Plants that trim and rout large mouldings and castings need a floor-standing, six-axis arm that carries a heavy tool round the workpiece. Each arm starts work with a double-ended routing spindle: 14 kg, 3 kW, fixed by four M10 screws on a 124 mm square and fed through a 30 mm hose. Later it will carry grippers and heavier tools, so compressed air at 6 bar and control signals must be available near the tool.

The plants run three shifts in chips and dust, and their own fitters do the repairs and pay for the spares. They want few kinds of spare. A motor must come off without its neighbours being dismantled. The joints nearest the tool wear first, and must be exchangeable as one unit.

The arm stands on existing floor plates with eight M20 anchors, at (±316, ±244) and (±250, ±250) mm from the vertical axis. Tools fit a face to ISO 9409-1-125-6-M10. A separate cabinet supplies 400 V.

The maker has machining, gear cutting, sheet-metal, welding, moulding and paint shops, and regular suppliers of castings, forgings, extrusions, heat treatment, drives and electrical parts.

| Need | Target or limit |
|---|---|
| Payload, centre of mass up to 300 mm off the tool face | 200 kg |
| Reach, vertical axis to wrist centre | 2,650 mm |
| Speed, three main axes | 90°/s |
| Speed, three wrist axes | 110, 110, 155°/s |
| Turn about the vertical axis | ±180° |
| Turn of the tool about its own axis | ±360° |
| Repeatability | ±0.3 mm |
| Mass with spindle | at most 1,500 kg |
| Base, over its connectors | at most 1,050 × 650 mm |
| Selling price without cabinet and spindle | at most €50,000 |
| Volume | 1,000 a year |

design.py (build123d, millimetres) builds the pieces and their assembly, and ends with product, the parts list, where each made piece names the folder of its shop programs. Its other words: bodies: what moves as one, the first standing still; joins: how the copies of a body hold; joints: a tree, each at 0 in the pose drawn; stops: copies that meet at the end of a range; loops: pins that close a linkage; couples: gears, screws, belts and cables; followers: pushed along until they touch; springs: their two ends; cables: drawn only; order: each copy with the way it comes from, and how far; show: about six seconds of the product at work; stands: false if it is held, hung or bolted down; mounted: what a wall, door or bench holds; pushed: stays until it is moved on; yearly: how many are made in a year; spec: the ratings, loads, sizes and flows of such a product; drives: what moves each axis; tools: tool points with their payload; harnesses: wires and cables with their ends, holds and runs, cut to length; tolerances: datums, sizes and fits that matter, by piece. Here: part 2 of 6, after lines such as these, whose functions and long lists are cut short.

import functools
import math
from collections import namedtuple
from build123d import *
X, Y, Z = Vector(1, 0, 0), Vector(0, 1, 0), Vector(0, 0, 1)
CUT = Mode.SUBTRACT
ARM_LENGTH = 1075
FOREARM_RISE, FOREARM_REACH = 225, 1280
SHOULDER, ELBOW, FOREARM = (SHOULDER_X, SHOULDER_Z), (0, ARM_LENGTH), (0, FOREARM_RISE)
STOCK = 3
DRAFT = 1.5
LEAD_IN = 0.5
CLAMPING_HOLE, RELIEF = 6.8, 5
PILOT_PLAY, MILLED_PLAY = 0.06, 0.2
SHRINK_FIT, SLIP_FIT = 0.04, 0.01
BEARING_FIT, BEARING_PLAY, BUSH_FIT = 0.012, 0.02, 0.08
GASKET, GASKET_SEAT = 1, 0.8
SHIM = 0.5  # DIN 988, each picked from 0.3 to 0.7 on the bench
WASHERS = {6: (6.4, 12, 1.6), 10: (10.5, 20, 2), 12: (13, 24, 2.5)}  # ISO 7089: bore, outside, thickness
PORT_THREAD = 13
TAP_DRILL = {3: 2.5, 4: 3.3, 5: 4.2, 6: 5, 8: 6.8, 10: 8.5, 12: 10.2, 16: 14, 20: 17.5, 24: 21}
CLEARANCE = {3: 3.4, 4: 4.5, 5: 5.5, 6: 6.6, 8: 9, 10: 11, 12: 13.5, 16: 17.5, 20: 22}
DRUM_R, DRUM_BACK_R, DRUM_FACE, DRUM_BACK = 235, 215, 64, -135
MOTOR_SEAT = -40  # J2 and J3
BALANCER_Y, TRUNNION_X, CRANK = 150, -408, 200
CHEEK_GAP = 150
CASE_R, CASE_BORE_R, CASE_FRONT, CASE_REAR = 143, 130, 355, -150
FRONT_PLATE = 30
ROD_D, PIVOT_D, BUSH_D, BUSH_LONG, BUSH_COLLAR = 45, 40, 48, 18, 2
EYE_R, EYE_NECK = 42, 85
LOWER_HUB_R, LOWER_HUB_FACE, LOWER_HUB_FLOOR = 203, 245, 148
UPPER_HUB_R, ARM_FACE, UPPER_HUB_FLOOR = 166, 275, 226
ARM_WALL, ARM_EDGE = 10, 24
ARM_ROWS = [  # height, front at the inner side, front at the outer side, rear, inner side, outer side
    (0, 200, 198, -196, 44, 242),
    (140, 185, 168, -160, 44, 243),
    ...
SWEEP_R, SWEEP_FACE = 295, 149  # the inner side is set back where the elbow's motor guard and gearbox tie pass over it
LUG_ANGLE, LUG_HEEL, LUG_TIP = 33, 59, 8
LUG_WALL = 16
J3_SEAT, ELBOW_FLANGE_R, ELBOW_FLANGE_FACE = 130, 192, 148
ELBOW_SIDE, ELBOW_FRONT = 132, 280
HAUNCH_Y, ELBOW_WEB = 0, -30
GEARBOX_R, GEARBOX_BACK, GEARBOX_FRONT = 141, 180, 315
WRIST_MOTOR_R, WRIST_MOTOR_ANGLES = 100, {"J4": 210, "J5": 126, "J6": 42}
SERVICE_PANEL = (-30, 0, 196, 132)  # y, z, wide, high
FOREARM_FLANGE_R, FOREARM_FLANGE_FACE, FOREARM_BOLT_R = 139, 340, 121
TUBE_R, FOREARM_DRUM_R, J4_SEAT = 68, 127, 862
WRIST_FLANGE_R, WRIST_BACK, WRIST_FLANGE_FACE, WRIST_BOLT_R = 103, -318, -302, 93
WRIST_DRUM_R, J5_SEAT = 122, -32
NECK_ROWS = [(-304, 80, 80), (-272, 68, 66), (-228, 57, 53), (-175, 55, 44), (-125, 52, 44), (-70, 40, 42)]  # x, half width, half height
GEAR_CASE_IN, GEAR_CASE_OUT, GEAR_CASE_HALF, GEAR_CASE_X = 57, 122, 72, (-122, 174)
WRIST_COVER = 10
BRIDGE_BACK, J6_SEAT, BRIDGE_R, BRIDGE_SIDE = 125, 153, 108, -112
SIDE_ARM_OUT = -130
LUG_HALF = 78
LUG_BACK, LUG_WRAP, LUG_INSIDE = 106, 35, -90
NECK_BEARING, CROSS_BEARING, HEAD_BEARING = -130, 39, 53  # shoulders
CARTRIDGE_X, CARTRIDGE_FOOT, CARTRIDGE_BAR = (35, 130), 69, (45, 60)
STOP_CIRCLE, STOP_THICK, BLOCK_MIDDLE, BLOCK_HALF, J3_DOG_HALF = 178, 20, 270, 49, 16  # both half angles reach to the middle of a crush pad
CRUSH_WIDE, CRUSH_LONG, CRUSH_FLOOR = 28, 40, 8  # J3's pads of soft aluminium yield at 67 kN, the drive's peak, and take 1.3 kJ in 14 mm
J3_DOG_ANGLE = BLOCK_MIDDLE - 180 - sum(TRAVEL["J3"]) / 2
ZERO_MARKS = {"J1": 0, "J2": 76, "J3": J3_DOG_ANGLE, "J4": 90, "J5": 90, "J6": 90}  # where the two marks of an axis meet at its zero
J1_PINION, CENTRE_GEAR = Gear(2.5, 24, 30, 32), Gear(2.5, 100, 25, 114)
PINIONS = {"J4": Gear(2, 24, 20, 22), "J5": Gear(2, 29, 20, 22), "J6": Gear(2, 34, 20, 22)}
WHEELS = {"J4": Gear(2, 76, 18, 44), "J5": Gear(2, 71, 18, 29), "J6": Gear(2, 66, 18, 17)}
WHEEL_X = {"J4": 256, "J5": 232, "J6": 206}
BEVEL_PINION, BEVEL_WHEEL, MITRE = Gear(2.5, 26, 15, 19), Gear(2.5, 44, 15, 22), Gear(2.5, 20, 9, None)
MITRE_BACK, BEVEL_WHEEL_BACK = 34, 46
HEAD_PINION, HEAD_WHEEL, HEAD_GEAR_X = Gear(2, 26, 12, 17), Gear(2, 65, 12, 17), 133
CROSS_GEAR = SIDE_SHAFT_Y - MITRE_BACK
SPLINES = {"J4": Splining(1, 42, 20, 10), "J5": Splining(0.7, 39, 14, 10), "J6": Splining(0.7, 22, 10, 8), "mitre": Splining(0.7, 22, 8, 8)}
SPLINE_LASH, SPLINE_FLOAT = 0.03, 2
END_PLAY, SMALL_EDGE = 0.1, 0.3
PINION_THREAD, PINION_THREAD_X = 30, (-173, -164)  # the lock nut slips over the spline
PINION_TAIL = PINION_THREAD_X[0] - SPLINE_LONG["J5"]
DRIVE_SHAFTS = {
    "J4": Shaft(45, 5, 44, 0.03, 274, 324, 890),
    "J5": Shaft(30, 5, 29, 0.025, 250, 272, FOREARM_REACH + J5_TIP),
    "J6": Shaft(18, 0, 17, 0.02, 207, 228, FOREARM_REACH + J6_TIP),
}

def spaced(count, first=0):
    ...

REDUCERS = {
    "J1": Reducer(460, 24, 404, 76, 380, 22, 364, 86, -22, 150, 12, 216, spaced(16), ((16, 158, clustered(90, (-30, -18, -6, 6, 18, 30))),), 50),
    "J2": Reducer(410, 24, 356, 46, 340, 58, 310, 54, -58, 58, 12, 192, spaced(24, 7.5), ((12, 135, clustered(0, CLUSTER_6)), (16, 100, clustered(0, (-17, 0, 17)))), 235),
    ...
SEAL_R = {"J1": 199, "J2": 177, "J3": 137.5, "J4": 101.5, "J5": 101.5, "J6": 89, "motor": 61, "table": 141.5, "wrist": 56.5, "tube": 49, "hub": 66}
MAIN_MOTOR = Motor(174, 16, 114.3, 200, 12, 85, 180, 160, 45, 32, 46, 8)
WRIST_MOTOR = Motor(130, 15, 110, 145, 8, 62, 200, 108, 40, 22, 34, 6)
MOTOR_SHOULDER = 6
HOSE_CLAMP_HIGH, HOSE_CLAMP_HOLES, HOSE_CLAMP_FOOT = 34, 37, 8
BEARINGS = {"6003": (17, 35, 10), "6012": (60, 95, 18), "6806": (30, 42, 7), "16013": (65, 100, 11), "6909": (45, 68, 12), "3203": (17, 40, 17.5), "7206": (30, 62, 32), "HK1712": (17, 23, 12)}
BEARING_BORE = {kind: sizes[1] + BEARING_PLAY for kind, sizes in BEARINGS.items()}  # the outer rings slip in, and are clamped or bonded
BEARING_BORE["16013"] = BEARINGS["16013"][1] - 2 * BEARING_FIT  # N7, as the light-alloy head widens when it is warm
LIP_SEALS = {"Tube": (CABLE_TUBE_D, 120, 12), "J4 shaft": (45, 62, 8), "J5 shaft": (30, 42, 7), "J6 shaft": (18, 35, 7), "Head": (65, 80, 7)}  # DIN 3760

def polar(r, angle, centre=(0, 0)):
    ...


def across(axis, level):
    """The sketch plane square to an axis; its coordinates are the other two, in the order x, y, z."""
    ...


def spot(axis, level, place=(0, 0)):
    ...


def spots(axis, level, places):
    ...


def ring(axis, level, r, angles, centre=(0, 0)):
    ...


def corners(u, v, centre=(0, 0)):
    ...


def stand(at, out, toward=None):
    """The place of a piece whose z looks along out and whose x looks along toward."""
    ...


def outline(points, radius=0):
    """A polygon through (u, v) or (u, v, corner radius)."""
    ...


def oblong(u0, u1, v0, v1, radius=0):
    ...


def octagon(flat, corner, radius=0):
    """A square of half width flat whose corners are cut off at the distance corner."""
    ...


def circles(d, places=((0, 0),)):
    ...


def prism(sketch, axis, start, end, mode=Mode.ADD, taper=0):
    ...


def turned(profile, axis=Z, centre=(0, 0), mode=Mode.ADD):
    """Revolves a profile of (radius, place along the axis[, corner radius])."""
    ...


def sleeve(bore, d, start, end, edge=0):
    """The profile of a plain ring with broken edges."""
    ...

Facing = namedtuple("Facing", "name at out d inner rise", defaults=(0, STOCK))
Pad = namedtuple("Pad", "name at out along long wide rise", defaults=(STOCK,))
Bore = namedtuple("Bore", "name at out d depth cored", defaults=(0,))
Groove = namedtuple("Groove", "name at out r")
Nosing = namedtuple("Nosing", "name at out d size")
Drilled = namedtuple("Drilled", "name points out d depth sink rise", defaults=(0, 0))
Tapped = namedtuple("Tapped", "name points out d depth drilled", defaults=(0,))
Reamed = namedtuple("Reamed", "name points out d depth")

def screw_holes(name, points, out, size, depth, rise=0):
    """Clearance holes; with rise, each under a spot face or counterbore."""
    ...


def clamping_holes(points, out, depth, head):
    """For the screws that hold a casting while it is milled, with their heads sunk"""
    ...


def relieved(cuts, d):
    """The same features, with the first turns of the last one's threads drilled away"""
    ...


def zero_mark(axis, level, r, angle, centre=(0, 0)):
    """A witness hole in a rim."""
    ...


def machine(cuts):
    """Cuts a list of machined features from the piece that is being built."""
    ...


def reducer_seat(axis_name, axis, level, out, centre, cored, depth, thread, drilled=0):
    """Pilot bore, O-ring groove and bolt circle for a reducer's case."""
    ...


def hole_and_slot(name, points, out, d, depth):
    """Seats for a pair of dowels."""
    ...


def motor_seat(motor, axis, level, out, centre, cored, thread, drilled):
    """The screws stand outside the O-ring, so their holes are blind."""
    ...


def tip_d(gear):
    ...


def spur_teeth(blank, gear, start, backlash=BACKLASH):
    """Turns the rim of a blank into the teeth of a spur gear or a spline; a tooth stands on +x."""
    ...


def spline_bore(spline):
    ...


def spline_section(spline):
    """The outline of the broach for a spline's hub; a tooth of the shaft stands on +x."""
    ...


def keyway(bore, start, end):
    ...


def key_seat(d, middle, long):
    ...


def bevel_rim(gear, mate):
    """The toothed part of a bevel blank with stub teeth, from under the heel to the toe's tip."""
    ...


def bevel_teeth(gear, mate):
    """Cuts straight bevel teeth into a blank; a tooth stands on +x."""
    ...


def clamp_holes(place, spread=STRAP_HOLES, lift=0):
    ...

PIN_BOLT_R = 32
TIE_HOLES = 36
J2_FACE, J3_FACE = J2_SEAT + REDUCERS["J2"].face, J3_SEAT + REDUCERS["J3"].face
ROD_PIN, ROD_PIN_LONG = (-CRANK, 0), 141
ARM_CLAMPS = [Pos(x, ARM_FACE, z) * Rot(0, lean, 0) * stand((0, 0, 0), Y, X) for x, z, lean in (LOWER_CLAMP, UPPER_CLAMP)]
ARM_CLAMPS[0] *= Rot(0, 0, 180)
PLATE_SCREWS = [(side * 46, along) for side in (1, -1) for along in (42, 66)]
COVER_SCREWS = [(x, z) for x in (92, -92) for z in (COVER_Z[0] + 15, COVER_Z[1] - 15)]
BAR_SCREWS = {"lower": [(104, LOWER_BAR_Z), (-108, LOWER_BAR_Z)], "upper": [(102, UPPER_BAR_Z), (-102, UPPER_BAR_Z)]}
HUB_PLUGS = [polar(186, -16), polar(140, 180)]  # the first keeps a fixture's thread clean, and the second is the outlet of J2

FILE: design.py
# Grease goes in beside each motor, through the reducer, and out of the room in the hub
J2_OUTLET_DEEP, J2_OUTLET_SLANT, J2_OUTLET_LONG = 62, 35, 108
J2_OUTLET_WAY = Pos(spot(Y, LOWER_HUB_FACE - J2_OUTLET_DEEP, HUB_PLUGS[1])) * Rot(0, 0, -J2_OUTLET_SLANT) * stand(X * J2_OUTLET_LONG, X)
J3_OUTLET = Pos(0, J3_FACE + 18, ARM_LENGTH) * Rot(0, -185, 0) * stand(X * (UPPER_HUB_R + 1), X)
J3_DOG, J3_DOG_R = stand(Z * ARM_LENGTH, -Y) * Rot(0, 0, J3_DOG_ANGLE), ELBOW_FLANGE_R + 4


def stop_sector(inner_r, outer_r, half, set_in=CRUSH_LONG / 2):
    """Part of a ring about +x, whose ends are set in from its half angle to meet the crush pads squarely."""
    apex = (set_in / math.sin(math.radians(half)), 0)
    with BuildSketch() as sector:
        Circle(outer_r)
        Circle(inner_r, mode=CUT)
        add(outline([apex, *[polar(2 * outer_r, side * half, apex) for side in (1, -1)]]), mode=Mode.INTERSECT)
    return sector.sketch


def arm_section(row, wall=0):
    z, front_in, front_out, rear, inner, outer = row
    return across(Z, z) * outline([(rear + wall, inner + wall), (front_in - wall, inner + wall), (front_out - wall, outer - wall), (rear + wall, outer - wall)], ARM_EDGE - wall / 2)


def arm_beam(rows, wall=0):
    """The smooth beam between the hubs, its faces in four spans."""
    beam = loft([arm_section(row, wall) for row in rows], mode=Mode.PRIVATE).solid().to_splines(8, 1e-4)
    for face in beam.faces().filter_by(GeomType.BSPLINE):
        for share in (0.25, 0.5, 0.75):
            face.geom_adaptor().InsertVKnot(share, 1, 1e-9)
    add(beam)


def hub_pockets(centre, r, first, floor, bosses=()):
    """The three pockets between a hub's spokes."""
    with BuildSketch(mode=Mode.PRIVATE) as pockets:
        Circle(r)
        Circle(44, mode=CUT)
        with PolarLocations(r / 2, 3, first + 60):
            Rectangle(r + 10, 24, mode=CUT)
        for place, radius in bosses:
            with Locations(place):
                Circle(radius, mode=CUT)
        fillet(pockets.vertices(), 20)
    with BuildPart() as rooms:
        prism(Pos(*centre) * pockets.sketch, Y, floor + 2, ARM_FACE + 1)
        fillet(rooms.edges().group_by(Axis.Y)[0], 4)
    return rooms.part


def lug_room():
    """The core of the stop lug, which reaches to its tip beside the drum"""
    section = [(128, 168), (186, 140), (242, 177), (142, 236)]
    with BuildSketch(mode=Mode.PRIVATE) as overhang:
        add(outline(section))
        Circle(DRUM_R + 7 + ARM_WALL, mode=CUT)
        add(Rot(0, 0, LUG_HEEL) * oblong(0, 2 * DRUM_R, -ARM_WALL, ARM_WALL), mode=CUT)
        fillet(overhang.vertices(), 8)
    with BuildPart() as room:
        prism(outline(section, 8), Y, J2_FACE + LUG_WALL, 160)
        prism(overhang.sketch, Y, LUG_TIP + ARM_WALL, J2_FACE + LUG_WALL)
        fillet(room.edges().group_by(Axis.Y)[0], 5)
    return room.part


@functools.cache
def arm_hollow():
    """The room inside the lower arm with its core openings"""
    with BuildPart() as room:
        arm_beam(ARM_ROWS[1:-1], ARM_WALL)
        prism(circles(2 * LOWER_HUB_R - 10), Y, 0, 300, CUT)
        prism(circles(2 * (DRUM_R + 7 + ARM_WALL)), Y, 0, J2_FACE + ARM_WALL, CUT)
        prism(circles(2 * UPPER_HUB_R, [ELBOW]), Y, 0, 300, CUT)
        prism(circles(2 * (ELBOW_FLANGE_R + 7 + ARM_WALL), [ELBOW]), Y, 0, J3_FACE + ARM_WALL, CUT)
        prism(circles(2 * (SWEEP_R + ARM_WALL), [ELBOW]), Y, 0, SWEEP_FACE + ARM_WALL, CUT)
        prism(oblong(-72, 22, 172, 222, 10), Z, 140, 230)
        add(lug_room())
        prism(circles(70, [(-10, 580)]), Y, 200, ARM_FACE + 5)
        prism(circles(70, [(0, 780)]), Y, 130, 200)
    return room.part


def lower_arm_casting():
    with BuildPart() as arm:
        arm_beam(ARM_ROWS)
        prism(outline([polar(205, LUG_ANGLE), (*polar(306, LUG_ANGLE), 6), (*polar(312, LUG_ANGLE + 5), 12), polar(291, LUG_HEEL), polar(205, LUG_HEEL)]), Y, LUG_TIP, 176)  # stop lug
        prism(circles(2 * (DRUM_R + 7)), Y, 0, J2_FACE - 2, CUT)
        prism(circles(2 * (ELBOW_FLANGE_R + 7), [ELBOW]), Y, 0, J3_FACE - 2, CUT)
        prism(circles(2 * SWEEP_R, [ELBOW]), Y, 0, SWEEP_FACE, CUT)
        turned([(0, J2_FACE - 4), (LOWER_HUB_R + 1, J2_FACE - 4), (LOWER_HUB_R, LOWER_HUB_FACE, 8), (0, LOWER_HUB_FACE)], Y)
        turned([(0, J3_FACE - 4), (UPPER_HUB_R + 1, J3_FACE - 4), (UPPER_HUB_R, ARM_FACE, 6), (0, ARM_FACE)], Y, ELBOW)
        for root, start, set_in in ((UPPER_HUB_R - 1, ELBOW_FLANGE_FACE + 3, CRUSH_LONG / 2), (UPPER_HUB_R - 8, J3_FACE - 4, 0)):  # J3 stop dog on its buttress
            extrude(Plane(J3_DOG).offset(-start) * stop_sector(root, J3_DOG_R, J3_DOG_HALF, set_in), 215 - start, dir=Y)
        prism(circles(92, [ROD_PIN]), Y, J2_FACE - 4, LOWER_HUB_FACE)
        for place in ARM_CLAMPS:
            extrude(Plane(place) * oblong(-58, 58, 28, 80, 10), -32)
        prism(circles(26, COVER_SCREWS + BAR_SCREWS["lower"] + [(102, 715), (-120, 715)]), Y, ARM_FACE - 26, ARM_FACE)
        add(hub_pockets((0, 0), 180, 0, LOWER_HUB_FLOOR, [((-178, 0), 58)]), mode=CUT)
        prism(outline([(-134, -134), (-172, -90), (-190, 0), (-172, 90), (-134, 134)]), Y, LOWER_HUB_FLOOR, BALANCER_Y + 34)
        prism(oblong(-270, -CRANK + EYE_R + 6, -150, 135, 20), Y, BALANCER_Y - 22, BALANCER_Y + 22, CUT)  # fork for the rod eye
        prism(circles(34, HUB_PLUGS[:1]), Y, LOWER_HUB_FLOOR, LOWER_HUB_FACE)
        add(hub_pockets(ELBOW, 142, 30, UPPER_HUB_FLOOR), mode=CUT)
        turned([(0, 192), (28, 192, 6), (32, 204), (50, 204, 20), (134, LOWER_HUB_FACE + 8), (0, LOWER_HUB_FACE + 8)], Y, mode=CUT)
        turned([(0, 252), (28, 252, 6), (32, 264), (50, 264, 20), (120, ARM_FACE + 1), (0, ARM_FACE + 1)], Y, ELBOW, CUT)
        for centre, face, end in (((0, 0), J2_FACE, 176), (ELBOW, J3_FACE, 236)):  # grease rooms
            turned([(0, face - 5), (58, face - 5), (54, face + 24, 8), (28, face + 30, 8), (26, end, 8), (0, end)], Y, centre, CUT)
        extrude(Plane(J3_OUTLET).offset(-96) * circles(14), -30, mode=CUT)
        prism(circles(PIVOT_D - 2 * STOCK, [ROD_PIN]), Y, J2_FACE - 5, LOWER_HUB_FACE - 20, CUT)
        add(arm_hollow(), mode=CUT)
    return arm.part


LOWER_ARM_CUTS = [
    Bore("J2 carrier pilot", spot(Y, J2_FACE - 4), -Y, REDUCERS["J2"].carrier, 4, 112),
    Bore("J3 carrier pilot", spot(Y, J3_FACE - 4, ELBOW), -Y, REDUCERS["J3"].carrier, 4, 112),
    *[Groove("carrier O-ring", at, -Y, SEAL_R["hub"]) for at in (spot(Y, J2_FACE), spot(Y, J3_FACE, ELBOW))],
    *[screw_holes("J2 carrier bolts", ring(Y, LOWER_HUB_FLOOR, r, angles), Y, size, 50, 2) for size, r, angles in REDUCERS["J2"].taps],
    *[screw_holes("J3 carrier bolts", ring(Y, UPPER_HUB_FLOOR, r, angles, ELBOW), Y, size, 50, 2) for size, r, angles in REDUCERS["J3"].taps],
    Drilled("lower drains", ring(Y, LOWER_HUB_FLOOR + 2, 168, (30, 100, 260)), Y, CLAMPING_HOLE, 56),
    Drilled("upper drains", ring(Y, UPPER_HUB_FLOOR + 2, 138, spaced(3, 30), ELBOW), Y, CLAMPING_HOLE, 56),
    Facing("rod pin face", spot(Y, LOWER_HUB_FACE, ROD_PIN), Y, 88),
    Bore("rod pin seat", spot(Y, LOWER_HUB_FACE, ROD_PIN), Y, PIVOT_D, ROD_PIN_LONG + 2, PIVOT_D - 2 * STOCK),
    Bore("rod pin relief", spot(Y, J2_FACE - 4, ROD_PIN), -Y, PIVOT_D + 2, 8, PIVOT_D - 2 * STOCK),
    Tapped("rod pin screws", ring(Y, LOWER_HUB_FACE, PIN_BOLT_R, spaced(4, 45), ROD_PIN), Y, 6, 14),
    Tapped("fixture hole", spots(Y, LOWER_HUB_FACE, HUB_PLUGS[:1]), Y, 10, 14),
    Drilled("J2 grease way", [J2_OUTLET_WAY.position], Plane(J2_OUTLET_WAY).z_dir, 12, J2_OUTLET_LONG),
    Tapped("J2 grease outlet", spots(Y, LOWER_HUB_FACE, HUB_PLUGS[1:]), Y, 10, PORT_THREAD, J2_OUTLET_DEEP),
    Tapped("J3 grease outlet", [J3_OUTLET.position], Plane(J3_OUTLET).z_dir, 10, PORT_THREAD, 100),
    Tapped("rim hole", ring(Y, LOWER_HUB_FACE, 188, [270]), Y, 8, 14),
    Drilled("zero mark", ring(Y, 39.5, DRUM_R + 13, [ZERO_MARKS["J2"]]), -Y, 3, 4),
    zero_mark(Y, ELBOW_FLANGE_FACE + 9, J3_DOG_R, ZERO_MARKS["J3"], ELBOW),
    Tapped("clamp plates", [(place * Pos(*at)).position for place in ARM_CLAMPS for at in PLATE_SCREWS], Y, 8, 16, 19),
    Tapped("cover screws", spots(Y, ARM_FACE, COVER_SCREWS), Y, 6, 22),
    Tapped("bar screws", spots(Y, ARM_FACE, BAR_SCREWS["lower"] + BAR_SCREWS["upper"] + [(102, 715), (-120, 715)]), Y, 8, 28),
]


def make_lower_arm():
    with BuildPart() as arm:
        add(lower_arm_casting())
        machine(LOWER_ARM_CUTS)
    return arm.part


# ---------------------------------------------------------------- balancer; the origin is the trunnion, and the rod leaves along +x

CASE_BOLTS = [polar(150, middle + angle) for middle in spaced(4, 45) for angle in (-12, 12)]
CASE_BOSS = CHEEK_GAP - BUSH_COLLAR - 0.2
GUIDE_D, GUIDE_BOLT_R, REAR_BOLT_R = 60, 39, 52


def balancer_case_casting():
    with BuildPart() as case:
        turned([(0, CASE_REAR - STOCK), (66, CASE_REAR - STOCK), (68, CASE_REAR + 2), (112, CASE_REAR + 4, 20), (CASE_R, CASE_REAR + 40, 40), (CASE_R, CASE_FRONT), (0, CASE_FRONT)], X)
        prism(octagon(CASE_R + 2, 165, 30), X, CASE_FRONT - 40, CASE_FRONT + STOCK)
        prism(circles(88), Y, -CASE_BOSS - STOCK, CASE_BOSS + STOCK)
        turned([(0, CASE_REAR - 10), (38, CASE_REAR - 10), (38, CASE_REAR + 16), (104, CASE_REAR + 16, 12), (CASE_BORE_R, CASE_REAR + 38, 12), (CASE_BORE_R, CASE_FRONT + 10), (0, CASE_FRONT + 10)], X, mode=CUT)
    return case.part


BALANCER_CASE_CUTS = [
    Facing("front face", X * CASE_FRONT, X, 350, 250),
    Bore("front pilot", X * CASE_FRONT, X, 2 * CASE_BORE_R + 6, 8, 2 * CASE_BORE_R),
    *relieved([Tapped("front plate bolts", spots(X, CASE_FRONT, CASE_BOLTS), X, 12, 32, 42)], 15),
    Facing("rear face", X * CASE_REAR, -X, 140, 70),
    Tapped("rear cover screws", ring(X, CASE_REAR, REAR_BOLT_R, spaced(4, 45)), -X, 6, 19),
    Tapped("jacking holes", ring(X, CASE_REAR, REAR_BOLT_R, spaced(2)), -X, 12, 21),  # two bolts here hold the spring seat while the rod pin goes in or out
    *[Facing("trunnion boss", Y * (side * CASE_BOSS), Y * side, 96) for side in (1, -1)],
    *[Bore("bush seat", Y * (side * CASE_BOSS), Y * side, BUSH_D, 22) for side in (1, -1)],
]


def make_balancer_case():
    with BuildPart() as case:
        add(balancer_case_casting())
        machine(BALANCER_CASE_CUTS)
    return case.part


def balancer_plate_casting():
    with BuildPart() as plate:
        prism(octagon(CASE_R + 2, 165, 30), Z, -6, FRONT_PLATE, taper=DRAFT)
        fillet(plate.edges().group_by(Axis.Z)[-1], 5)
        turned([(0, -7), (26, -7), (28, FRONT_PLATE + 1), (0, FRONT_PLATE + 1)], mode=CUT)
    return plate.part


BALANCER_PLATE_CUTS = [
    Facing("spring face", Z * -4, -Z, 280, 44, 2),
    Facing("joint face", Z * 0, -Z, 350, 2 * CASE_BORE_R + 6 - MILLED_PLAY, 6),
    Facing("bush relief", Z * -2, -Z, 76, 32, 2),
    Facing("collar seat", Z * (FRONT_PLATE - 2), Z, 100, 44, 2),
    Bore("guide bush seat", Z * (FRONT_PLATE - 2), Z, GUIDE_D, FRONT_PLATE + 1, 52),
    screw_holes("case bolts", spots(Z, FRONT_PLATE - 2, CASE_BOLTS), Z, 12, FRONT_PLATE, 2),
    Tapped("guide bush screws", ring(Z, FRONT_PLATE - 2, GUIDE_BOLT_R, spaced(4, 45)), Z, 6, 14),
]


def make_balancer_plate():
    with BuildPart() as plate:
        add(balancer_plate_casting())
        machine(BALANCER_PLATE_CUTS)
    return plate.part


def rod_eye_casting():
    with BuildPart() as eye:
        with BuildSketch(mode=Mode.PRIVATE) as shape:
            Circle(EYE_R)
            Rectangle(EYE_NECK + STOCK, 48, align=(Align.MAX, Align.CENTER))
            fillet(shape.vertices().filter_by_position(Axis.X, -EYE_R, -1), 20)
        for side in (1, -1):
            prism(shape.sketch, Z, 0, side * (BUSH_LONG + STOCK), taper=DRAFT)
    return eye.part


ROD_EYE_CUTS = [
    *[Pad("side", Vector(-22, 0, side * BUSH_LONG), Z * side, X, 146, 94) for side in (1, -1)],
    Bore("bush seat", Z * BUSH_LONG, Z, BUSH_D, 2 * BUSH_LONG + 1),
    Facing("rod face", X * -EYE_NECK, -X, 70),
    Tapped("rod stud", [X * -EYE_NECK], -X, 20, 36),
]


def make_rod_eye():
    with BuildPart() as eye:
        add(rod_eye_casting())
        machine(ROD_EYE_CUTS)
    return eye.part


# ---------------------------------------------------------------- elbow and forearm; the origin is J3

WRIST_MOTORS = {name: polar(WRIST_MOTOR_R, angle, FOREARM) for name, angle in WRIST_MOTOR_ANGLES.items()}
SERVICE_SCREWS = corners(SERVICE_PANEL[2] / 2 - 9, SERVICE_PANEL[3] / 2 - 10, SERVICE_PANEL[:2])
ELBOW_HOSE_CLAMP = stand((294, 30, 368), Z, Y)
BRACKET_X, BRACKET_SCREWS = 297, [(157, 228), (157, 252)]
GUARD_Z, GUARD_SCREWS = 196, [(-32, 120), (26, 120)]
ELBOW_TIE = stand((192, -72, 383), Z, Y)
ELBOW_NIPPLES = [stand((-168, 72, 0), -X), stand((226, -150, FOREARM_RISE), -Y)]
ELBOW_OUTLETS = [stand((226, 150, FOREARM_RISE), Y)]
BLOCK_SCREWS = [BLOCK_MIDDLE + angle for angle in (-30, 0, 30)]
BLOCK_DOWELS, BLOCK_DOWEL = [BLOCK_MIDDLE + side * angle for side in (1, -1) for angle in (7.5, 22.5, 35.5)], (12, 35, 22)  # pressed into block and flange, which are reamed together, they share the blow: diameter, length, depth in the flange
DOWEL_FIT = 0.012  # m6
SERVICE_ENTRY, GROMMET_D, SERVICE_DRAINS = (215, 56), 40, [(-100, 40), (-100, -40)]


@functools.cache
def elbow_hollow():
    """The rooms for the J3 reducer, the wrist gears and the tool services"""
    with BuildPart() as room:
        prism(outline([(60, -138), (200, -122), (200, 76), (60, 76)], 12), Y, -18, ELBOW_SIDE - 26)
        prism(outline([(80, 0), (80, -18), (112, -18, 40), (164, 12 - ELBOW_SIDE), (180, 12 - ELBOW_SIDE), (180, 0)]), Z, -122, 76)
        prism(circles(20, SERVICE_DRAINS), X, 140, 164, CUT)
        prism(outline([(80, 40), (GEARBOX_BACK + 4, 40), (GEARBOX_BACK + 4, 206), (80, 148)], 14), Y, HAUNCH_Y + 16, ELBOW_SIDE - 32)
        prism(oblong(-ELBOW_SIDE + 12, ELBOW_SIDE - 12, 0, 160, 14), X, 200, ELBOW_FRONT - 14)
        turned([(0, -20), (116, -20), (116, 10), (154, 42, 20), (154, 96), (176, 96), (176, 150), (0, 150)], Y, mode=CUT)
        prism(circles(2 * GEARBOX_R, [FOREARM]), X, 170, ELBOW_FRONT, CUT)
        seat = J3_SEAT + STOCK
        turned([(0, 155), (160, 155), (160, seat), (129, seat), (129, 106), (136, 102), (136, 50, 10), (54, -12, 20), (54, MOTOR_SEAT - 5), (0, MOTOR_SEAT - 5)], Y)
        turned([(0, 203), (GEARBOX_R - 12, 203, 10), (GEARBOX_R - 12, 280, 10), (100, 280, 6), (92, 292), (92, GEARBOX_FRONT + 5), (0, GEARBOX_FRONT + 5)], X, FOREARM)
        for name, centre in WRIST_MOTORS.items():
            r = tip_d(PINIONS[name]) / 2 + 2
            turned([(0, 170), (52, 170), (52, 190), (r, 196), (r, WHEEL_X[name] + 24, 4), (0, WHEEL_X[name] + 24)], X, centre)
        prism(outline([(164, -124), (246, -115), (ELBOW_FRONT - 14, -95), (ELBOW_FRONT - 14, 78), (164, 78)], 10), Y, 12 - ELBOW_SIDE, ELBOW_SIDE - 12)
        prism(outline(corners(SERVICE_PANEL[2] / 2 - 18, SERVICE_PANEL[3] / 2 - 12, SERVICE_PANEL[:2]), 10), X, 250, ELBOW_FRONT + 5)
    return room.part


def elbow_housing_casting():
    with BuildPart() as housing:
        prism(outline([(150, -140), (252, -128, 14), (ELBOW_FRONT, -100, 14), (ELBOW_FRONT, 172, 12), (185, 172), (185, 92), (150, 92)]), Y, -ELBOW_SIDE, ELBOW_SIDE)
        fillet([e for e in housing.edges() if abs(e.center().Y) > ELBOW_SIDE - 1 and e.center().X > 190], 8)
        prism(outline([(0, -158), (200, -134), (200, 92), (0, 92)]), Y, ELBOW_WEB, ELBOW_SIDE - 14)
        ridge = [(204, 230), (GEARBOX_BACK - STOCK, 230), (GEARBOX_BACK - STOCK, 210, 20), (60, 156)]  # of a deep box that leads the gearbox's load into the hub
        prism(outline([(10, 60), (204, 60), *ridge, (10, 140)]), Y, HAUNCH_Y, ELBOW_SIDE - 14)
        prism(outline([(120, 116), (204, 160), *ridge]), Y, ELBOW_SIDE - 16, GEARBOX_R + 2)  # its tie from the hub's flange to the gearbox's wall
        prism(outline([(ELBOW_WEB, 80), (ELBOW_WEB, 92), (HAUNCH_Y, 92, 16), (HAUNCH_Y, 130), (20, 130), (20, 80)]), X, 70, 200)  # its fillets
        prism(outline([(120, 20), (120, HAUNCH_Y), (GEARBOX_BACK + 4, HAUNCH_Y, 16), (GEARBOX_BACK + 4, -17), (200, -17), (200, 20)]), Z, 88, 186)
        flare = [(70, -20), (70, ELBOW_WEB), (104, ELBOW_WEB, 30), (150, 10 - ELBOW_SIDE), (170, 10 - ELBOW_SIDE), (170, -20)]  # into the service box, clear of the J3 motor
        prism(outline(flare), Z, -136, 92)
        prism(outline([(110, 100), (110, ELBOW_SIDE - 14), (150, ELBOW_SIDE - 14, 12), (150, ELBOW_SIDE), (160, ELBOW_SIDE), (160, 100)]), Z, -136, 92)
        turned([(0, -10), (92, -10), (160, 38, 30), (166, 100, 10), (ELBOW_FLANGE_R, 108, 6), (ELBOW_FLANGE_R, ELBOW_FLANGE_FACE + STOCK, 5), (0, ELBOW_FLANGE_FACE + STOCK)], Y)
        prism(outline(corners(87, 87), 14), Y, MOTOR_SEAT - STOCK, 10)
        turned([(0, GEARBOX_BACK + 4), (GEARBOX_R + 6, GEARBOX_BACK + 4), (GEARBOX_R + 6, 240, 60), (GEARBOX_R, 284, 60), (GEARBOX_R, GEARBOX_FRONT + STOCK), (0, GEARBOX_FRONT + STOCK)], X, FOREARM)
        for centre in WRIST_MOTORS.values():
            prism(outline(corners(66, 66, centre), 14), X, GEARBOX_BACK - STOCK, GEARBOX_BACK + 24)
        prism(outline([(204, 96), (236, 96), (262, 124), (262, 160), (204, 160)], 6), Y, ELBOW_SIDE - 10, 164)  # lug
        prism(oblong(120, 170, 215, 265, 8), X, BRACKET_X - 14, BRACKET_X)
        extrude(Plane(ELBOW_HOSE_CLAMP) * oblong(-48, 48, -17, 17, 8), -34)
        extrude(Plane(ELBOW_TIE) * oblong(-46, 46, -10, 10, 6), -12)
        prism(oblong(-48, 42, 100, 137, 8), Z, 160, GUARD_Z)
        for place in ELBOW_NIPPLES + ELBOW_OUTLETS:
            extrude(Plane(place) * circles(24), -12)
        add(elbow_hollow(), mode=CUT)
    return housing.part

ELBOW_HOUSING_CUTS = [
    Facing("stop face", Y * ELBOW_FLANGE_FACE, Y, 2 * ELBOW_FLANGE_R + 6, 314),
    Bore("reducer recess", Y * ELBOW_FLANGE_FACE, Y, REDUCERS["J3"].flange + 2, ELBOW_FLANGE_FACE - J3_SEAT, 254),
    *reducer_seat("J3", Y, J3_SEAT, Y, (0, 0), 258, 28, 30),
    Tapped("stop positions", ring(Y, ELBOW_FLANGE_FACE, STOP_CIRCLE, spaced(24)), Y, 8, 21),
    Reamed("stop dowels", ring(Y, ELBOW_FLANGE_FACE, STOP_CIRCLE, BLOCK_DOWELS), Y, *BLOCK_DOWEL[::2]),
    zero_mark(Y, ELBOW_FLANGE_FACE - 7, ELBOW_FLANGE_R, ZERO_MARKS["J3"]),
    Pad("J3 motor face", Y * MOTOR_SEAT, -Y, X, 190, 190),
    *clamping_holes(ring(Y, ELBOW_FLANGE_FACE, STOP_CIRCLE, (75, 135, 225, 285)), Y, 47, 20),
    *motor_seat(MAIN_MOTOR, Y, MOTOR_SEAT, -Y, (0, 0), 108, 22, 27),
    Bore("service entry", spot(Y, -ELBOW_SIDE, SERVICE_ENTRY), -Y, GROMMET_D, 16),
    Facing("forearm face", spot(X, GEARBOX_FRONT, FOREARM), X, 2 * GEARBOX_R + 8, 176),
    Bore("forearm pilot", spot(X, GEARBOX_FRONT, FOREARM), X, 190, 27, 184),
    Groove("forearm O-ring", spot(X, GEARBOX_FRONT, FOREARM), X, SEAL_R["J4"]),
    Tapped("forearm bolts", ring(X, GEARBOX_FRONT, FOREARM_BOLT_R, spaced(12, 15), FOREARM), X, 12, 26, 29),
    *[Pad("wrist motor face", spot(X, GEARBOX_BACK, centre), -X, Y, 134, 134) for centre in WRIST_MOTORS.values()],
    *[cut for centre in WRIST_MOTORS.values() for cut in motor_seat(WRIST_MOTOR, X, GEARBOX_BACK, -X, centre, 104, 17, 19)],
    Tapped("service panel", spots(X, ELBOW_FRONT, SERVICE_SCREWS), X, 6, 17),
    Drilled("drains", spots(X, 164, SERVICE_DRAINS), X, CLAMPING_HOLE, 30),
    Drilled("vent", [Vector(232, 85, -132)], -Z, 20, 20),
    Tapped("cable bracket", spots(X, BRACKET_X, BRACKET_SCREWS), X, 8, 17),
    Tapped("hose clamp", clamp_holes(ELBOW_HOSE_CLAMP, HOSE_CLAMP_HOLES), Z, 6, 12),
    Tapped("tie bridge", clamp_holes(ELBOW_TIE, TIE_HOLES), Z, 6, 10),
    *[Tapped("grease port", [place.position], Plane(place).z_dir, 10, PORT_THREAD, 40) for place in ELBOW_NIPPLES + ELBOW_OUTLETS],
    Tapped("motor guard", spots(Z, GUARD_Z, GUARD_SCREWS), Z, 6, 14),
]


def make_elbow_housing():
    with BuildPart() as housing:
        add(elbow_housing_casting())
        machine(ELBOW_HOUSING_CUTS)
    return housing.part


FOREARM_HOSE_CLAMP = stand((640, 0, 88), Z, Y)
J4_BEARING_X, RETAINER_BOLT_R = 300, 85
FOREARM_SEALS = [(328, -X), (826, X)]  # the faces of the walls that close the gearbox and the grease room of J4
J4_PORTS = [stand(spot(X, J4_SEAT - 21, polar(FOREARM_DRUM_R, angle)), spot(X, 0, polar(1, angle))) for angle in (105, 225)]


@functools.cache
def forearm_hollow():
    with BuildPart() as room:
        rear, front = (x + out.X * STOCK for x, out in FOREARM_SEALS)
        middle = [(26, rear + 19), (74, rear + 25, 8), (TUBE_R - 11, 440, 100), (TUBE_R - 11, 755, 40), (84, front - 21, 6), (26, front - 19)]
        turned([(0, 290), (44, 290), (44, 315), (40, 315), (40, rear), (26, rear), *middle, (26, front), (92, front, 6), (92, 870), (0, 870)], X)
    return room.part


def forearm_casting():
    """About the J4 axis."""
    with BuildPart() as forearm:
        rear, face = GEARBOX_FRONT - STOCK, FOREARM_FLANGE_FACE + 2
        flange = [(0, J4_BEARING_X - STOCK), (98, J4_BEARING_X - STOCK), (98, rear), (FOREARM_FLANGE_R, rear), (FOREARM_FLANGE_R, face - 1, 4), (104, face, 4)]
        tube = [(98, 372, 60), (TUBE_R + 4, 430, 90), (TUBE_R, 500, 300), (TUBE_R, 745, 70), (FOREARM_DRUM_R, 826, 24), (FOREARM_DRUM_R, J4_SEAT + STOCK), (0, J4_SEAT + STOCK)]
        turned(flange + tube, X)
        prism(oblong(618, 662, -52, 52, 10), Z, 30, FOREARM_HOSE_CLAMP.position.Z, taper=2 * DRAFT)  # equipment pad
        add(forearm_hollow(), mode=CUT)
    return forearm.part


FOREARM_CUTS = [
    Facing("spigot end", X * J4_BEARING_X, -X, 204, 80),
    Facing("flange face", X * GEARBOX_FRONT, -X, 2 * FOREARM_FLANGE_R + 8, 190 - MILLED_PLAY, 15),
    Tapped("retainer screws", ring(X, J4_BEARING_X, RETAINER_BOLT_R, spaced(4, 90)), -X, 5, 12),
    Bore("bearing seat", X * J4_BEARING_X, -X, BEARING_BORE["6012"], BEARINGS["6012"][2], 76),
    *[cut for x, out in FOREARM_SEALS for cut in (Facing("seal face", X * x, out, 76, 36), Bore("seal seat", X * x, out, *LIP_SEALS["J4 shaft"][1:], 52))],
    Facing("J4 face", X * J4_SEAT, X, 2 * FOREARM_DRUM_R + 8, 176),
    *reducer_seat("J4", X, J4_SEAT, X, (0, 0), 184, 16, 18),
    Drilled("flange bolts", ring(X, GEARBOX_FRONT, FOREARM_BOLT_R, spaced(12, 15)), -X, CLEARANCE[12], 28),
    Facing("bolt face", X * FOREARM_FLANGE_FACE, X, 2 * FOREARM_FLANGE_R + 8, 216, 2),
    *clamping_holes(ring(X, J4_SEAT, FOREARM_BOLT_R - 3, spaced(6, 15)), X, 58, 14),
    Drilled("flange reliefs", ring(X, GEARBOX_FRONT, FOREARM_BOLT_R, spaced(6, 15)), -X, 20, RELIEF),
    Tapped("hose clamp", clamp_holes(FOREARM_HOSE_CLAMP, HOSE_CLAMP_HOLES), Z, 6, 12),
    *[Tapped("grease port", [place.position], Plane(place).z_dir, 10, PORT_THREAD, 38) for place in J4_PORTS],
]


def make_forearm():
    with BuildPart() as forearm:
        add(forearm_casting())
        machine(FOREARM_CUTS)
    return forearm.part


# ---------------------------------------------------------------- wrist; the origin is where J4, J5 and J6 meet

JOURNAL_D, JOURNAL_ROOT, JOURNAL_END = BEARINGS["16013"][0] - BEARING_PLAY, 43, HEAD_BEARING + BEARINGS["16013"][2]  # under the head's seal and bearing
NECK_BEARING_END = NECK_BEARING - BEARINGS["7206"][2]
NECK_SEAT_END = NECK_BEARING_END - 6


@functools.cache
def wrist_hollow():
    with BuildPart() as room:
        turned([(0, J5_SEAT - 5), (88, J5_SEAT - 5), (88, 18, 10), (68, 36, 6), (16, 36), (16, 70), (0, 70)], Y)
        turned([(0, WRIST_BACK - 10), (40, WRIST_BACK - 10), (40, -308), (58, -296, 6), (38, -228), (33, -190), (33, NECK_SEAT_END - 1), (29.5, NECK_SEAT_END + 1.5), (29.5, NECK_BEARING + SHIM), (24, NECK_BEARING + SHIM), (24, -60), (0, -60)], X)
    return room.part


def wrist_body_casting():
    with BuildPart() as body:
        for x, wide, high in NECK_ROWS:
            with BuildSketch(across(X, x)):
                Ellipse(wide + 0.1, high)
        loft()
        prism(circles(2 * WRIST_DRUM_R + 4), Y, -80, J5_SEAT - 1, CUT)
        turned([(0, J5_SEAT - STOCK), (WRIST_DRUM_R, J5_SEAT - STOCK), (WRIST_DRUM_R, 24, 4), (103, 24, 6), (80, 44, 10), (56, 44), (54, JOURNAL_ROOT + STOCK), (38, JOURNAL_ROOT + STOCK), (38, JOURNAL_END + STOCK), (0, JOURNAL_END + STOCK)], Y)
        turned([(0, WRIST_BACK - 7), (53, WRIST_BACK - 7), (53, WRIST_BACK - STOCK), (WRIST_FLANGE_R, WRIST_BACK - STOCK), (WRIST_FLANGE_R, WRIST_FLANGE_FACE, 2), (0, WRIST_FLANGE_FACE)], X)
        add(wrist_hollow(), mode=CUT)
    return body.part


J5_PORTS = [stand(Z * (side * WRIST_DRUM_R), Z * side) for side in (1, -1)]
WRIST_BODY_CUTS = [
    Facing("J5 face", Y * J5_SEAT, -Y, 2 * WRIST_DRUM_R + 3, 168),
    *reducer_seat("J5", Y, J5_SEAT, -Y, (0, 0), 176, 6, 18),
    Drilled("bolt vents", ring(Y, 24, REDUCERS["J5"].circle, [a for a in REDUCERS["J5"].angles if abs(a - 180) > 45]), Y, TAP_DRILL[8], 36),
    Facing("boss end", Y * JOURNAL_END, Y, 84),
    Facing("head bearing seat", Y * JOURNAL_ROOT, Y, 112, JOURNAL_D, JOURNAL_END - JOURNAL_ROOT),
    Nosing("seal lead-in", Y * JOURNAL_END, Y, JOURNAL_D, 1.5),
    Facing("gear relief", Y * CROSS_GEAR, Y, 50, 0, JOURNAL_END - CROSS_GEAR),
    Bore("cross bearing seat", Y * CROSS_GEAR, Y, BEARING_BORE["3203"], CROSS_GEAR - CROSS_BEARING, 30),
    Facing("spigot end", X * (WRIST_BACK - 4), -X, 114, 72),
    Facing("flange face", X * WRIST_BACK, -X, 2 * WRIST_FLANGE_R + 8, 100 - PILOT_PLAY, 4),
    Bore("neck bearing seat", X * NECK_SEAT_END, -X, BEARING_BORE["7206"], NECK_BEARING + SHIM - NECK_SEAT_END, 59),
    Tapped("driver way", [X * WRIST_DRUM_R], X, 24, 25, 36),  # to the screw of the first mitre gear
    Drilled("flange bolts", ring(X, WRIST_BACK, WRIST_BOLT_R, spaced(20, 9)), -X, CLEARANCE[8], 17),
    *[Tapped("grease port", [place.position], Plane(place).z_dir, 10, PORT_THREAD, 37) for place in J5_PORTS],
]


def make_wrist_body():
    with BuildPart() as body:
        add(wrist_body_casting())
        machine(WRIST_BODY_CUTS)
    return body.part


WRIST_COVER_SCREWS = [(x, side * 62) for x in (-84, 12, 116) for side in (1, -1)]
WRIST_PLUGS, PLUG_SEAT = [(112, 0), (-72, 36), (-72, -36)], 1.5
CARTRIDGE_SCREWS = corners(26, 24, (80, 0))
CARTRIDGE_DOWELS = [(67, 24), (120, -24)]
BRIDGE_SCREWS = [(x, side * z) for x, z in ((137, 64), (102, 70), (114, 44), (137, 30)) for side in (1, -1)]  # their friction holds 3900 N m about J5
BRIDGE_DOWELS, BRIDGE_DOWEL = [(119.5, 68), (119.5, -68)], 10  # they bring the head's bearing into line with the reducer
GASKET_OUTSIDE, GASKET_INSIDE = (-113, 152, -57, 57, 10), (-100, 140, -44, 44, 20)


def gear_case_outline():
    rear, front = GEAR_CASE_X
    return outline([(rear, -GEAR_CASE_HALF, 44), (front, -GEAR_CASE_HALF, 50), (front, GEAR_CASE_HALF, 50), (rear, GEAR_CASE_HALF, 44)])


@functools.cache
def head_hollow():
    with BuildPart() as room:
        half = [(-108, 52, 30), (106, 52, 6), (114, 34, 6), (147, 34, 4)]
        prism(outline(half + [(u, -v, r) for u, v, r in half[::-1]]), Y, CARTRIDGE_FOOT + 2, GEAR_CASE_OUT + 5)
        prism(circles(74), Y, 40, 80)
        prism(oblong(130, 147, -32, 32), Y, 55, 80)
        prism(circles(162), X, 130, J6_SEAT + 5)
    return room.part


def wrist_head_casting():
    with BuildPart() as head:
        half = [(GEAR_CASE_OUT - 6, 60), (62, BRIDGE_R, 30), (-52, BRIDGE_R, 30), (BRIDGE_SIDE - STOCK, 52)]
        prism(outline(half + [(p[0], -p[1], *p[2:]) for p in half[::-1]]), X, BRIDGE_BACK, J6_SEAT + STOCK)
        for side in (1, -1):  # reliefs for the neck at the ends of J5's travel
            prism(outline([(BRIDGE_BACK, side * 96), (BRIDGE_BACK + 10, side * 110), (BRIDGE_BACK, side * 110)]), Y, -130, 130, CUT)
        corner = Vector(LUG_BACK, LUG_BACK * math.tan(math.radians(LUG_WRAP / 2)))
        heel = polar(31, 90 + LUG_WRAP, tuple(corner))
        lug = [(corner.X, corner.Y), heel, (heel[0], LUG_HALF + 8), (J6_SEAT - 2, LUG_HALF)]
        prism(outline(lug + [(x, -z) for x, z in lug[::-1]], 6), Y, BRIDGE_SIDE - STOCK, LUG_INSIDE)  # lug for the side arm
        for side in (1, -1):  # blends from the gear case into the bridge
            blend = [(96, GEAR_CASE_HALF - 4), (96, GEAR_CASE_HALF), (BRIDGE_BACK, GEAR_CASE_HALF, 22), (BRIDGE_BACK, 95), (BRIDGE_BACK + 3, 95), (BRIDGE_BACK + 3, GEAR_CASE_HALF - 4)]
            prism(outline([(p[0], side * p[1], *p[2:]) for p in blend]), Y, GEAR_CASE_IN, 76)
        prism(gear_case_outline(), Y, GEAR_CASE_IN, GEAR_CASE_OUT + STOCK)
        prism(circles(16, CARTRIDGE_SCREWS), Y, GEAR_CASE_IN + 1, GEAR_CASE_IN - 3.5)
        turned([(0, JOURNAL_ROOT + 2), (52, JOURNAL_ROOT + 2), (60, GEAR_CASE_IN), (0, GEAR_CASE_IN)], Y)
        prism(circles(2 * BRIDGE_R + 4), X, J6_SEAT + STOCK, 200, CUT)
        add(head_hollow(), mode=CUT)
    return head.part


WRIST_HEAD_CUTS = [
    Pad("cover face", Vector(26, GEAR_CASE_OUT, 0), Y, X, 304, 152),
    Pad("cartridge seat", Vector(83, CARTRIDGE_FOOT, 0), Y, X, 118, 64, 2),
    Bore("head bearing seat", Y * (CARTRIDGE_FOOT + 2), Y, BEARING_BORE["16013"], CARTRIDGE_FOOT + 2 - HEAD_BEARING, 74),
    Bore("head seal seat", Y * HEAD_BEARING, Y, LIP_SEALS["Head"][1], 9, 74),
    Tapped("cover screws", spots(Y, GEAR_CASE_OUT, WRIST_COVER_SCREWS), Y, 6, 16),
    Tapped("cartridge screws", spots(Y, CARTRIDGE_FOOT, CARTRIDGE_SCREWS), Y, 6, 10, 11.5),
    Reamed("cartridge dowels", spots(Y, CARTRIDGE_FOOT, CARTRIDGE_DOWELS), Y, 6, 7),
    Facing("J6 face", X * J6_SEAT, X, 2 * BRIDGE_R + 3, 154),
    *reducer_seat("J6", X, J6_SEAT, X, (0, 0), 162, 4.5, 19, 21.5),  # the drill stops short of the neck's reliefs
    Pad("side arm face", Vector(122, BRIDGE_SIDE, 0), -Y, Z, 2 * LUG_HALF + 28, 80),
    Tapped("side arm screws", spots(Y, BRIDGE_SIDE, BRIDGE_SCREWS), -Y, 12, 25.5, 28.2),
    Reamed("side arm dowels", spots(Y, BRIDGE_SIDE, BRIDGE_DOWELS), -Y, BRIDGE_DOWEL, BRIDGE_DOWEL),
]


def make_wrist_head():
    with BuildPart() as head:
        add(wrist_head_casting())
        machine(WRIST_HEAD_CUTS)
    return head.part


def wrist_cover_casting():
    with BuildPart() as cover:
        prism(gear_case_outline(), Z, -STOCK, WRIST_COVER, taper=2 * DRAFT)
        fillet(cover.edges().group_by(Axis.Z)[-1], 3)
    return cover.part


WRIST_COVER_CUTS = [
    Pad("joint face", Vector(26, 0, 0), -Z, X, 304, 152),
    Pad("gasket seat", Vector(sum(GASKET_OUTSIDE[:2]) / 2, 0, GASKET_SEAT), -Z, X, GASKET_OUTSIDE[1] - GASKET_OUTSIDE[0] + 1, 2 * GASKET_OUTSIDE[3] + 1, GASKET_SEAT),
    screw_holes("cover screws", spots(Z, 4, WRIST_COVER_SCREWS), Z, 6, 5, WRIST_COVER - 4),
    Drilled("grease plugs", spots(Z, WRIST_COVER - PLUG_SEAT, WRIST_PLUGS), Z, TAP_DRILL[10], PLUG_SEAT, 20, PLUG_SEAT),
    Tapped("grease ports", spots(Z, WRIST_COVER, WRIST_PLUGS), Z, 10, WRIST_COVER + 3),
]


def make_wrist_cover():
    with BuildPart() as cover:
        add(wrist_cover_casting())
        machine(WRIST_COVER_CUTS)
    return cover.part


J5_FACE = J5_SEAT - REDUCERS["J5"].face
SIDE_ARM_THICK, SIDE_ARM_LAP = J5_FACE - SIDE_ARM_OUT, J5_FACE - BRIDGE_SIDE


def side_arm_casting():
    """The right arm of the wrist's fork; z = 0 is the face of the J5 carrier."""
    with BuildPart() as arm:
        with BuildSketch(mode=Mode.PRIVATE) as shape:
            Circle(WRIST_FLANGE_R)
            add(outline([polar(WRIST_FLANGE_R - 1, -81), (J6_SEAT - 1, -LUG_HALF - 1, 10), (J6_SEAT - 1, LUG_HALF + 1, 10), polar(WRIST_FLANGE_R - 1, 81)]))
        prism(shape.sketch, Z, -4, SIDE_ARM_THICK, taper=2 * DRAFT)
        fillet(arm.edges().group_by(Axis.Z)[-1], 4)
    return arm.part


SIDE_ARM_CUTS = [
    Bore("carrier pilot", Z * -4, -Z, REDUCERS["J5"].carrier, 4),
    *[Pad("bridge face", spot(Z, SIDE_ARM_LAP, polar(LUG_BACK - 2 + wide / 2, angle)), -Z, spot(Z, 0, polar(1, angle + 90)), long, wide, SIDE_ARM_LAP + 4)
      for angle, long, wide in ((0, 100, 54), (LUG_WRAP, 112, 70), (-LUG_WRAP, 112, 70))],
    *hole_and_slot("dowel", spots(Z, SIDE_ARM_LAP, BRIDGE_DOWELS), -Z, BRIDGE_DOWEL, BRIDGE_DOWEL + 0.5),
    Drilled("carrier bolts", ring(Z, SIDE_ARM_THICK - 13, *REDUCERS["J5"].taps[0][1:]), Z, CLEARANCE[10], SIDE_ARM_THICK - 12, WASHERS[10][1] + 2, 13),
    Drilled("bridge screws", spots(Z, SIDE_ARM_THICK - 2, BRIDGE_SCREWS), Z, CLEARANCE[12], 17, WASHERS[12][1] + 1, 2),
    zero_mark(Z, 3, WRIST_FLANGE_R, ZERO_MARKS["J5"]),
]


def make_side_arm():
    with BuildPart() as arm:
        add(side_arm_casting())
        machine(SIDE_ARM_CUTS)
    return arm.part


# ---------------------------------------------------------------- gears and shafts

J1_PINION_LONG, CENTRE_GEAR_Z, CENTRE_GEAR_BOLT_R = 53, 327, 66
PINION_LONG = {name: x + WHEELS[name].wide + 1 - GEARBOX_BACK - MOTOR_SHOULDER for name, x in WHEEL_X.items()}
PINION_HUB = {32: (50, 42, 12), 22: (40, 30, 9)}  # bore: hub, recess for the end washer, its depth
TIGHT_BORE = HEAD_PINION.bore - 2 * BEARING_FIT  # it is pressed onto a bearing's seat
CIRCLIPS = {60: (57, 2)}  # DIN 471: groove, thickness


def toothed_rim(gear, start):
    r, end = tip_d(gear) / 2, start + gear.wide
    return [(r - LEAD_IN, start), (r, start + LEAD_IN), (r, end - LEAD_IN), (r - LEAD_IN, end)]


def mouth(d, z, way, edge=LEAD_IN):
    """The chamfered mouth of a bore at z, from the face inward; way is +1 if the bore runs toward +z."""
    return [(d / 2 + edge, z), (d / 2, z + way * edge)]


def nose(d, z, way, edge=LEAD_IN):
    """The chamfered end of a seat at z, from the face onward."""
    return [(d / 2 - edge, z), (d / 2, z + way * edge)]


def spline_neck(spline):
    return spline.module * (spline.teeth - 2.5) - 0.1


def splined_end(spline, z, way):
    """The blank of a spline and its neck, from the shaft's end at z up to the shoulder."""
    tip, neck, last = spline.module * (spline.teeth + 1.4), spline_neck(spline), z + way * spline.wide
    return [*nose(tip, z, way), (tip / 2, last), (neck / 2, last), (neck / 2, last + way * spline.neck)]


def splined_piece(profile, splines, cuts=()):
    """splines lists each spline with the z at which it starts."""
    with BuildPart() as part:
        turned(profile)
        machine(cuts)
        for spline, start in splines:
            spur_teeth(part, spline, start, SPLINE_LASH)
    return part.part


def circlip_groove(d, z, way):
    groove, thick = CIRCLIPS[d]
    r, far = (d + BEARING_FIT) / 2, z + way * (thick + 0.15)
    return [(r, z), (groove / 2, z), (groove / 2, far), (r, far)]


def pinion_profile(gear, long):
    hub, recess, deep = PINION_HUB[gear.bore]
    outside = [*nose(hub, 0, 1), (hub / 2, long - gear.wide), *toothed_rim(gear, long - gear.wide)]
    return [*outside, (recess / 2, long), (recess / 2, long - deep), (gear.bore / 2, long - deep), *mouth(gear.bore, 0, 1)[::-1]]


def wheel_profile(gear):
    return [*toothed_rim(gear, 0), *mouth(gear.bore, gear.wide, -1), *mouth(gear.bore, 0, 1)[::-1]]


def spur_gear(profile, gear, start):
    with BuildPart() as part:
        turned(profile)
        keyway(gear.bore, min(p[1] for p in profile), max(p[1] for p in profile))
        spur_teeth(part, gear, start)
    return part.part


J1_PINION_PROFILE = pinion_profile(J1_PINION, J1_PINION_LONG)
PINION_PROFILES = {name: pinion_profile(gear, PINION_LONG[name]) for name, gear in PINIONS.items()}
J4_HUB, J5_HUB, J6_HUB = J4_BEARING_X - WHEEL_X["J4"], WHEEL_X["J4"] - WHEEL_X["J5"], WHEEL_X["J5"] - WHEEL_X["J6"]
J6_SEAL_Z, (_, J6_SEAL_D, J6_SEAL_WIDE) = 10, LIP_SEALS["J6 shaft"]
WHEEL_PROFILES = {
    "J4": [*toothed_rim(WHEELS["J4"], 0), (35, 18), (35, J4_HUB), (30 + BEARING_FIT / 2, J4_HUB), *circlip_groove(60, J4_HUB + 18, 1), *nose(60 + BEARING_FIT, 68, -1)[::-1],
           *mouth(44, 68, -1, SMALL_EDGE), (22, 17.5), (29, 17.5), (29, 12), (BEARING_BORE["6909"] / 2, 12), *mouth(BEARING_BORE["6909"], 0, 1)[::-1]],
    "J5": [*toothed_rim(WHEELS["J5"], 0), (26, 18), (26, J5_HUB), (22.5 + BEARING_FIT / 2, J5_HUB), *nose(45 + BEARING_FIT, 40, -1)[::-1], *mouth(29, 40, -1, SMALL_EDGE),
           (14.5, J6_SEAL_Z + J6_SEAL_WIDE), (J6_SEAL_D / 2, J6_SEAL_Z + J6_SEAL_WIDE), *mouth(J6_SEAL_D, J6_SEAL_Z, 1, 1)[::-1],
           (J6_SEAL_D / 2 + 1, 7), (BEARING_BORE["6806"] / 2, 7), *mouth(BEARING_BORE["6806"], 0, 1)[::-1]],
    "J6": [*toothed_rim(WHEELS["J6"], 0), (17, 18), (17, J6_HUB), (15 + BEARING_FIT / 2, J6_HUB), *nose(30 + BEARING_FIT, 34, -1)[::-1], *mouth(19, 34, -1), (9.5, 22), (8.5, 22), *mouth(17, 0, 1)[::-1]],
}
CENTRE_GEAR_PROFILE = wheel_profile(CENTRE_GEAR)
CENTRE_GEAR_CUTS = [screw_holes("hub screws", ring(Z, 0, CENTRE_GEAR_BOLT_R, spaced(6)), -Z, 6, CENTRE_GEAR.wide + 1)]
HEAD_WHEEL_PROFILE = wheel_profile(HEAD_WHEEL)
HEAD_PINION_PROFILE = [*nose(26, -7, 1), (13, 0), *toothed_rim(HEAD_PINION, 0), *mouth(TIGHT_BORE, HEAD_PINION.wide, -1), *mouth(TIGHT_BORE, -7, 1)[::-1]]


def make_j1_pinion():
    return spur_gear(J1_PINION_PROFILE, J1_PINION, J1_PINION_LONG - J1_PINION.wide)


def make_wrist_pinion(axis_name):
    return spur_gear(PINION_PROFILES[axis_name], PINIONS[axis_name], PINION_LONG[axis_name] - PINIONS[axis_name].wide)


def make_wrist_wheel(axis_name):
    return spur_gear(WHEEL_PROFILES[axis_name], WHEELS[axis_name], 0)


def make_head_pinion():
    return spur_gear(HEAD_PINION_PROFILE, HEAD_PINION, 0)


def make_head_wheel():
    return spur_gear(HEAD_WHEEL_PROFILE, HEAD_WHEEL, 0)


def make_centre_gear():
    with BuildPart() as gear:
        turned(CENTRE_GEAR_PROFILE)
        machine(CENTRE_GEAR_CUTS)
        spur_teeth(gear, CENTRE_GEAR, 0)
    return gear.part


MITRE_RIM, BEVEL_PINION_RIM, BEVEL_WHEEL_RIM = bevel_rim(MITRE, MITRE), bevel_rim(BEVEL_PINION, BEVEL_WHEEL), bevel_rim(BEVEL_WHEEL, BEVEL_PINION)
MITRE_TOE = MITRE_RIM[2][1]
NEEDLE_SEAT, NEEDLE_BORE, BEVEL_WEB = -54, BEARINGS["HK1712"][1] - 2 * BEARING_FIT, -28.5
PINION_JOURNAL, THREAD_RELIEF = BEARINGS["7206"][0] - SLIP_FIT, PINION_THREAD - 2.5
TAIL_BUSH_D, TAIL_BUSH_LONG, TAIL_COLLAR = 20, 13, 2
MITRE_BORE = spline_bore(SPLINES["mitre"])
MITRE_PROFILE = [
    (13, -MITRE_BACK), (13, 1 - MITRE_BACK), (MITRE_RIM[0][0], 1 - MITRE_BACK), *MITRE_RIM, *mouth(MITRE_BORE, MITRE_TOE, -1, SMALL_EDGE), *mouth(MITRE_BORE, -MITRE_BACK, 1, SMALL_EDGE)[::-1],
]
BEVEL_PINION_PROFILE = [
    *splined_end(SPLINES["J5"], PINION_TAIL, 1), *nose(PINION_THREAD, PINION_THREAD_X[0], 1, 0.8), (PINION_THREAD / 2, PINION_THREAD_X[1]),
    (THREAD_RELIEF / 2, PINION_THREAD_X[1]), (THREAD_RELIEF / 2, NECK_BEARING_END + 1), (PINION_JOURNAL / 2, NECK_BEARING_END + 1),
    (PINION_JOURNAL / 2, NECK_BEARING), (22, NECK_BEARING), (22, -62), (BEVEL_PINION_RIM[0][0], -62), *BEVEL_PINION_RIM,
    *mouth(NEEDLE_BORE, BEVEL_PINION_RIM[2][1], -1), (NEEDLE_BORE / 2, NEEDLE_SEAT), (BEVEL_PINION.bore / 2, NEEDLE_SEAT),
    (BEVEL_PINION.bore / 2, PINION_TAIL + TAIL_BUSH_LONG + 1), (TAIL_BUSH_D / 2, PINION_TAIL + TAIL_BUSH_LONG + 1), *mouth(TAIL_BUSH_D, PINION_TAIL, 1)[::-1],
]
BEVEL_PINION_SPLINES = [(SPLINES["J5"], PINION_TAIL)]
BEVEL_WHEEL_PROFILE = [
    (20, -BEVEL_WHEEL_BACK), (20, 1 - BEVEL_WHEEL_BACK), (BEVEL_WHEEL_RIM[0][0], 1 - BEVEL_WHEEL_BACK), *BEVEL_WHEEL_RIM,
    (42, BEVEL_WHEEL_RIM[2][1]), (39, BEVEL_WEB), *mouth(22, BEVEL_WEB, -1), *mouth(22, -BEVEL_WHEEL_BACK, 1)[::-1],
]


THRUST_RING_PROFILE = sleeve(17.2, 29, 0, 6.8, SMALL_EDGE)
TUBE_SEAT = 9
DISTANCE_TUBE_BORE, DISTANCE_TUBE_LONG = 55, NECK_BEARING_END - WRIST_BACK + TUBE_SEAT - SHIM
DISTANCE_TUBE_PROFILE = sleeve(DISTANCE_TUBE_BORE, BEARINGS["7206"][1] - END_PLAY, 0, DISTANCE_TUBE_LONG, LEAD_IN)
BEARING_RING_PROFILE = sleeve(92, BEARINGS["16013"][1] + 0.07, 0, CARTRIDGE_FOOT - HEAD_BEARING - BEARINGS["16013"][2] - END_PLAY, LEAD_IN)


def make_distance_tube():
    """Clamps the neck bearing's outer rings, and takes the thrust of the bevel gears back to the wrist adapter."""
    return turned_piece(DISTANCE_TUBE_PROFILE)


def make_bearing_ring():
    """Keeps the head's bearing on its shoulder; the cartridge lies over its edge."""
    return turned_piece(BEARING_RING_PROFILE)


def make_thrust_ring():
    return turned_piece(THRUST_RING_PROFILE)


@functools.cache
def make_mitre_gear():
    with BuildPart() as gear:
        turned(MITRE_PROFILE)
        bevel_teeth(MITRE, MITRE)
        prism(outline(spline_section(SPLINES["mitre"])), Z, -MITRE_BACK, 0, CUT)
    return gear.part


def make_bevel_pinion():
    with BuildPart() as gear:
        add(splined_piece(BEVEL_PINION_PROFILE, BEVEL_PINION_SPLINES))
        bevel_teeth(BEVEL_PINION, BEVEL_WHEEL)
    return gear.part


def make_bevel_wheel():
    with BuildPart() as gear:
        turned(BEVEL_WHEEL_PROFILE)
        keyway(BEVEL_WHEEL.bore, -BEVEL_WHEEL_BACK, 0)
        bevel_teeth(BEVEL_WHEEL, BEVEL_PINION)
    return gear.part


SMALL_KEY, LARGE_KEY = (5, 5, 14), (8, 5, 32)  # DIN 6885: wide, high, long
DRIVE_SHAFT_CUTS = {name: [key_seat(shaft.seat, (shaft.start + shaft.shoulder) / 2, (LARGE_KEY if name == "J4" else SMALL_KEY)[2])] for name, shaft in DRIVE_SHAFTS.items()}
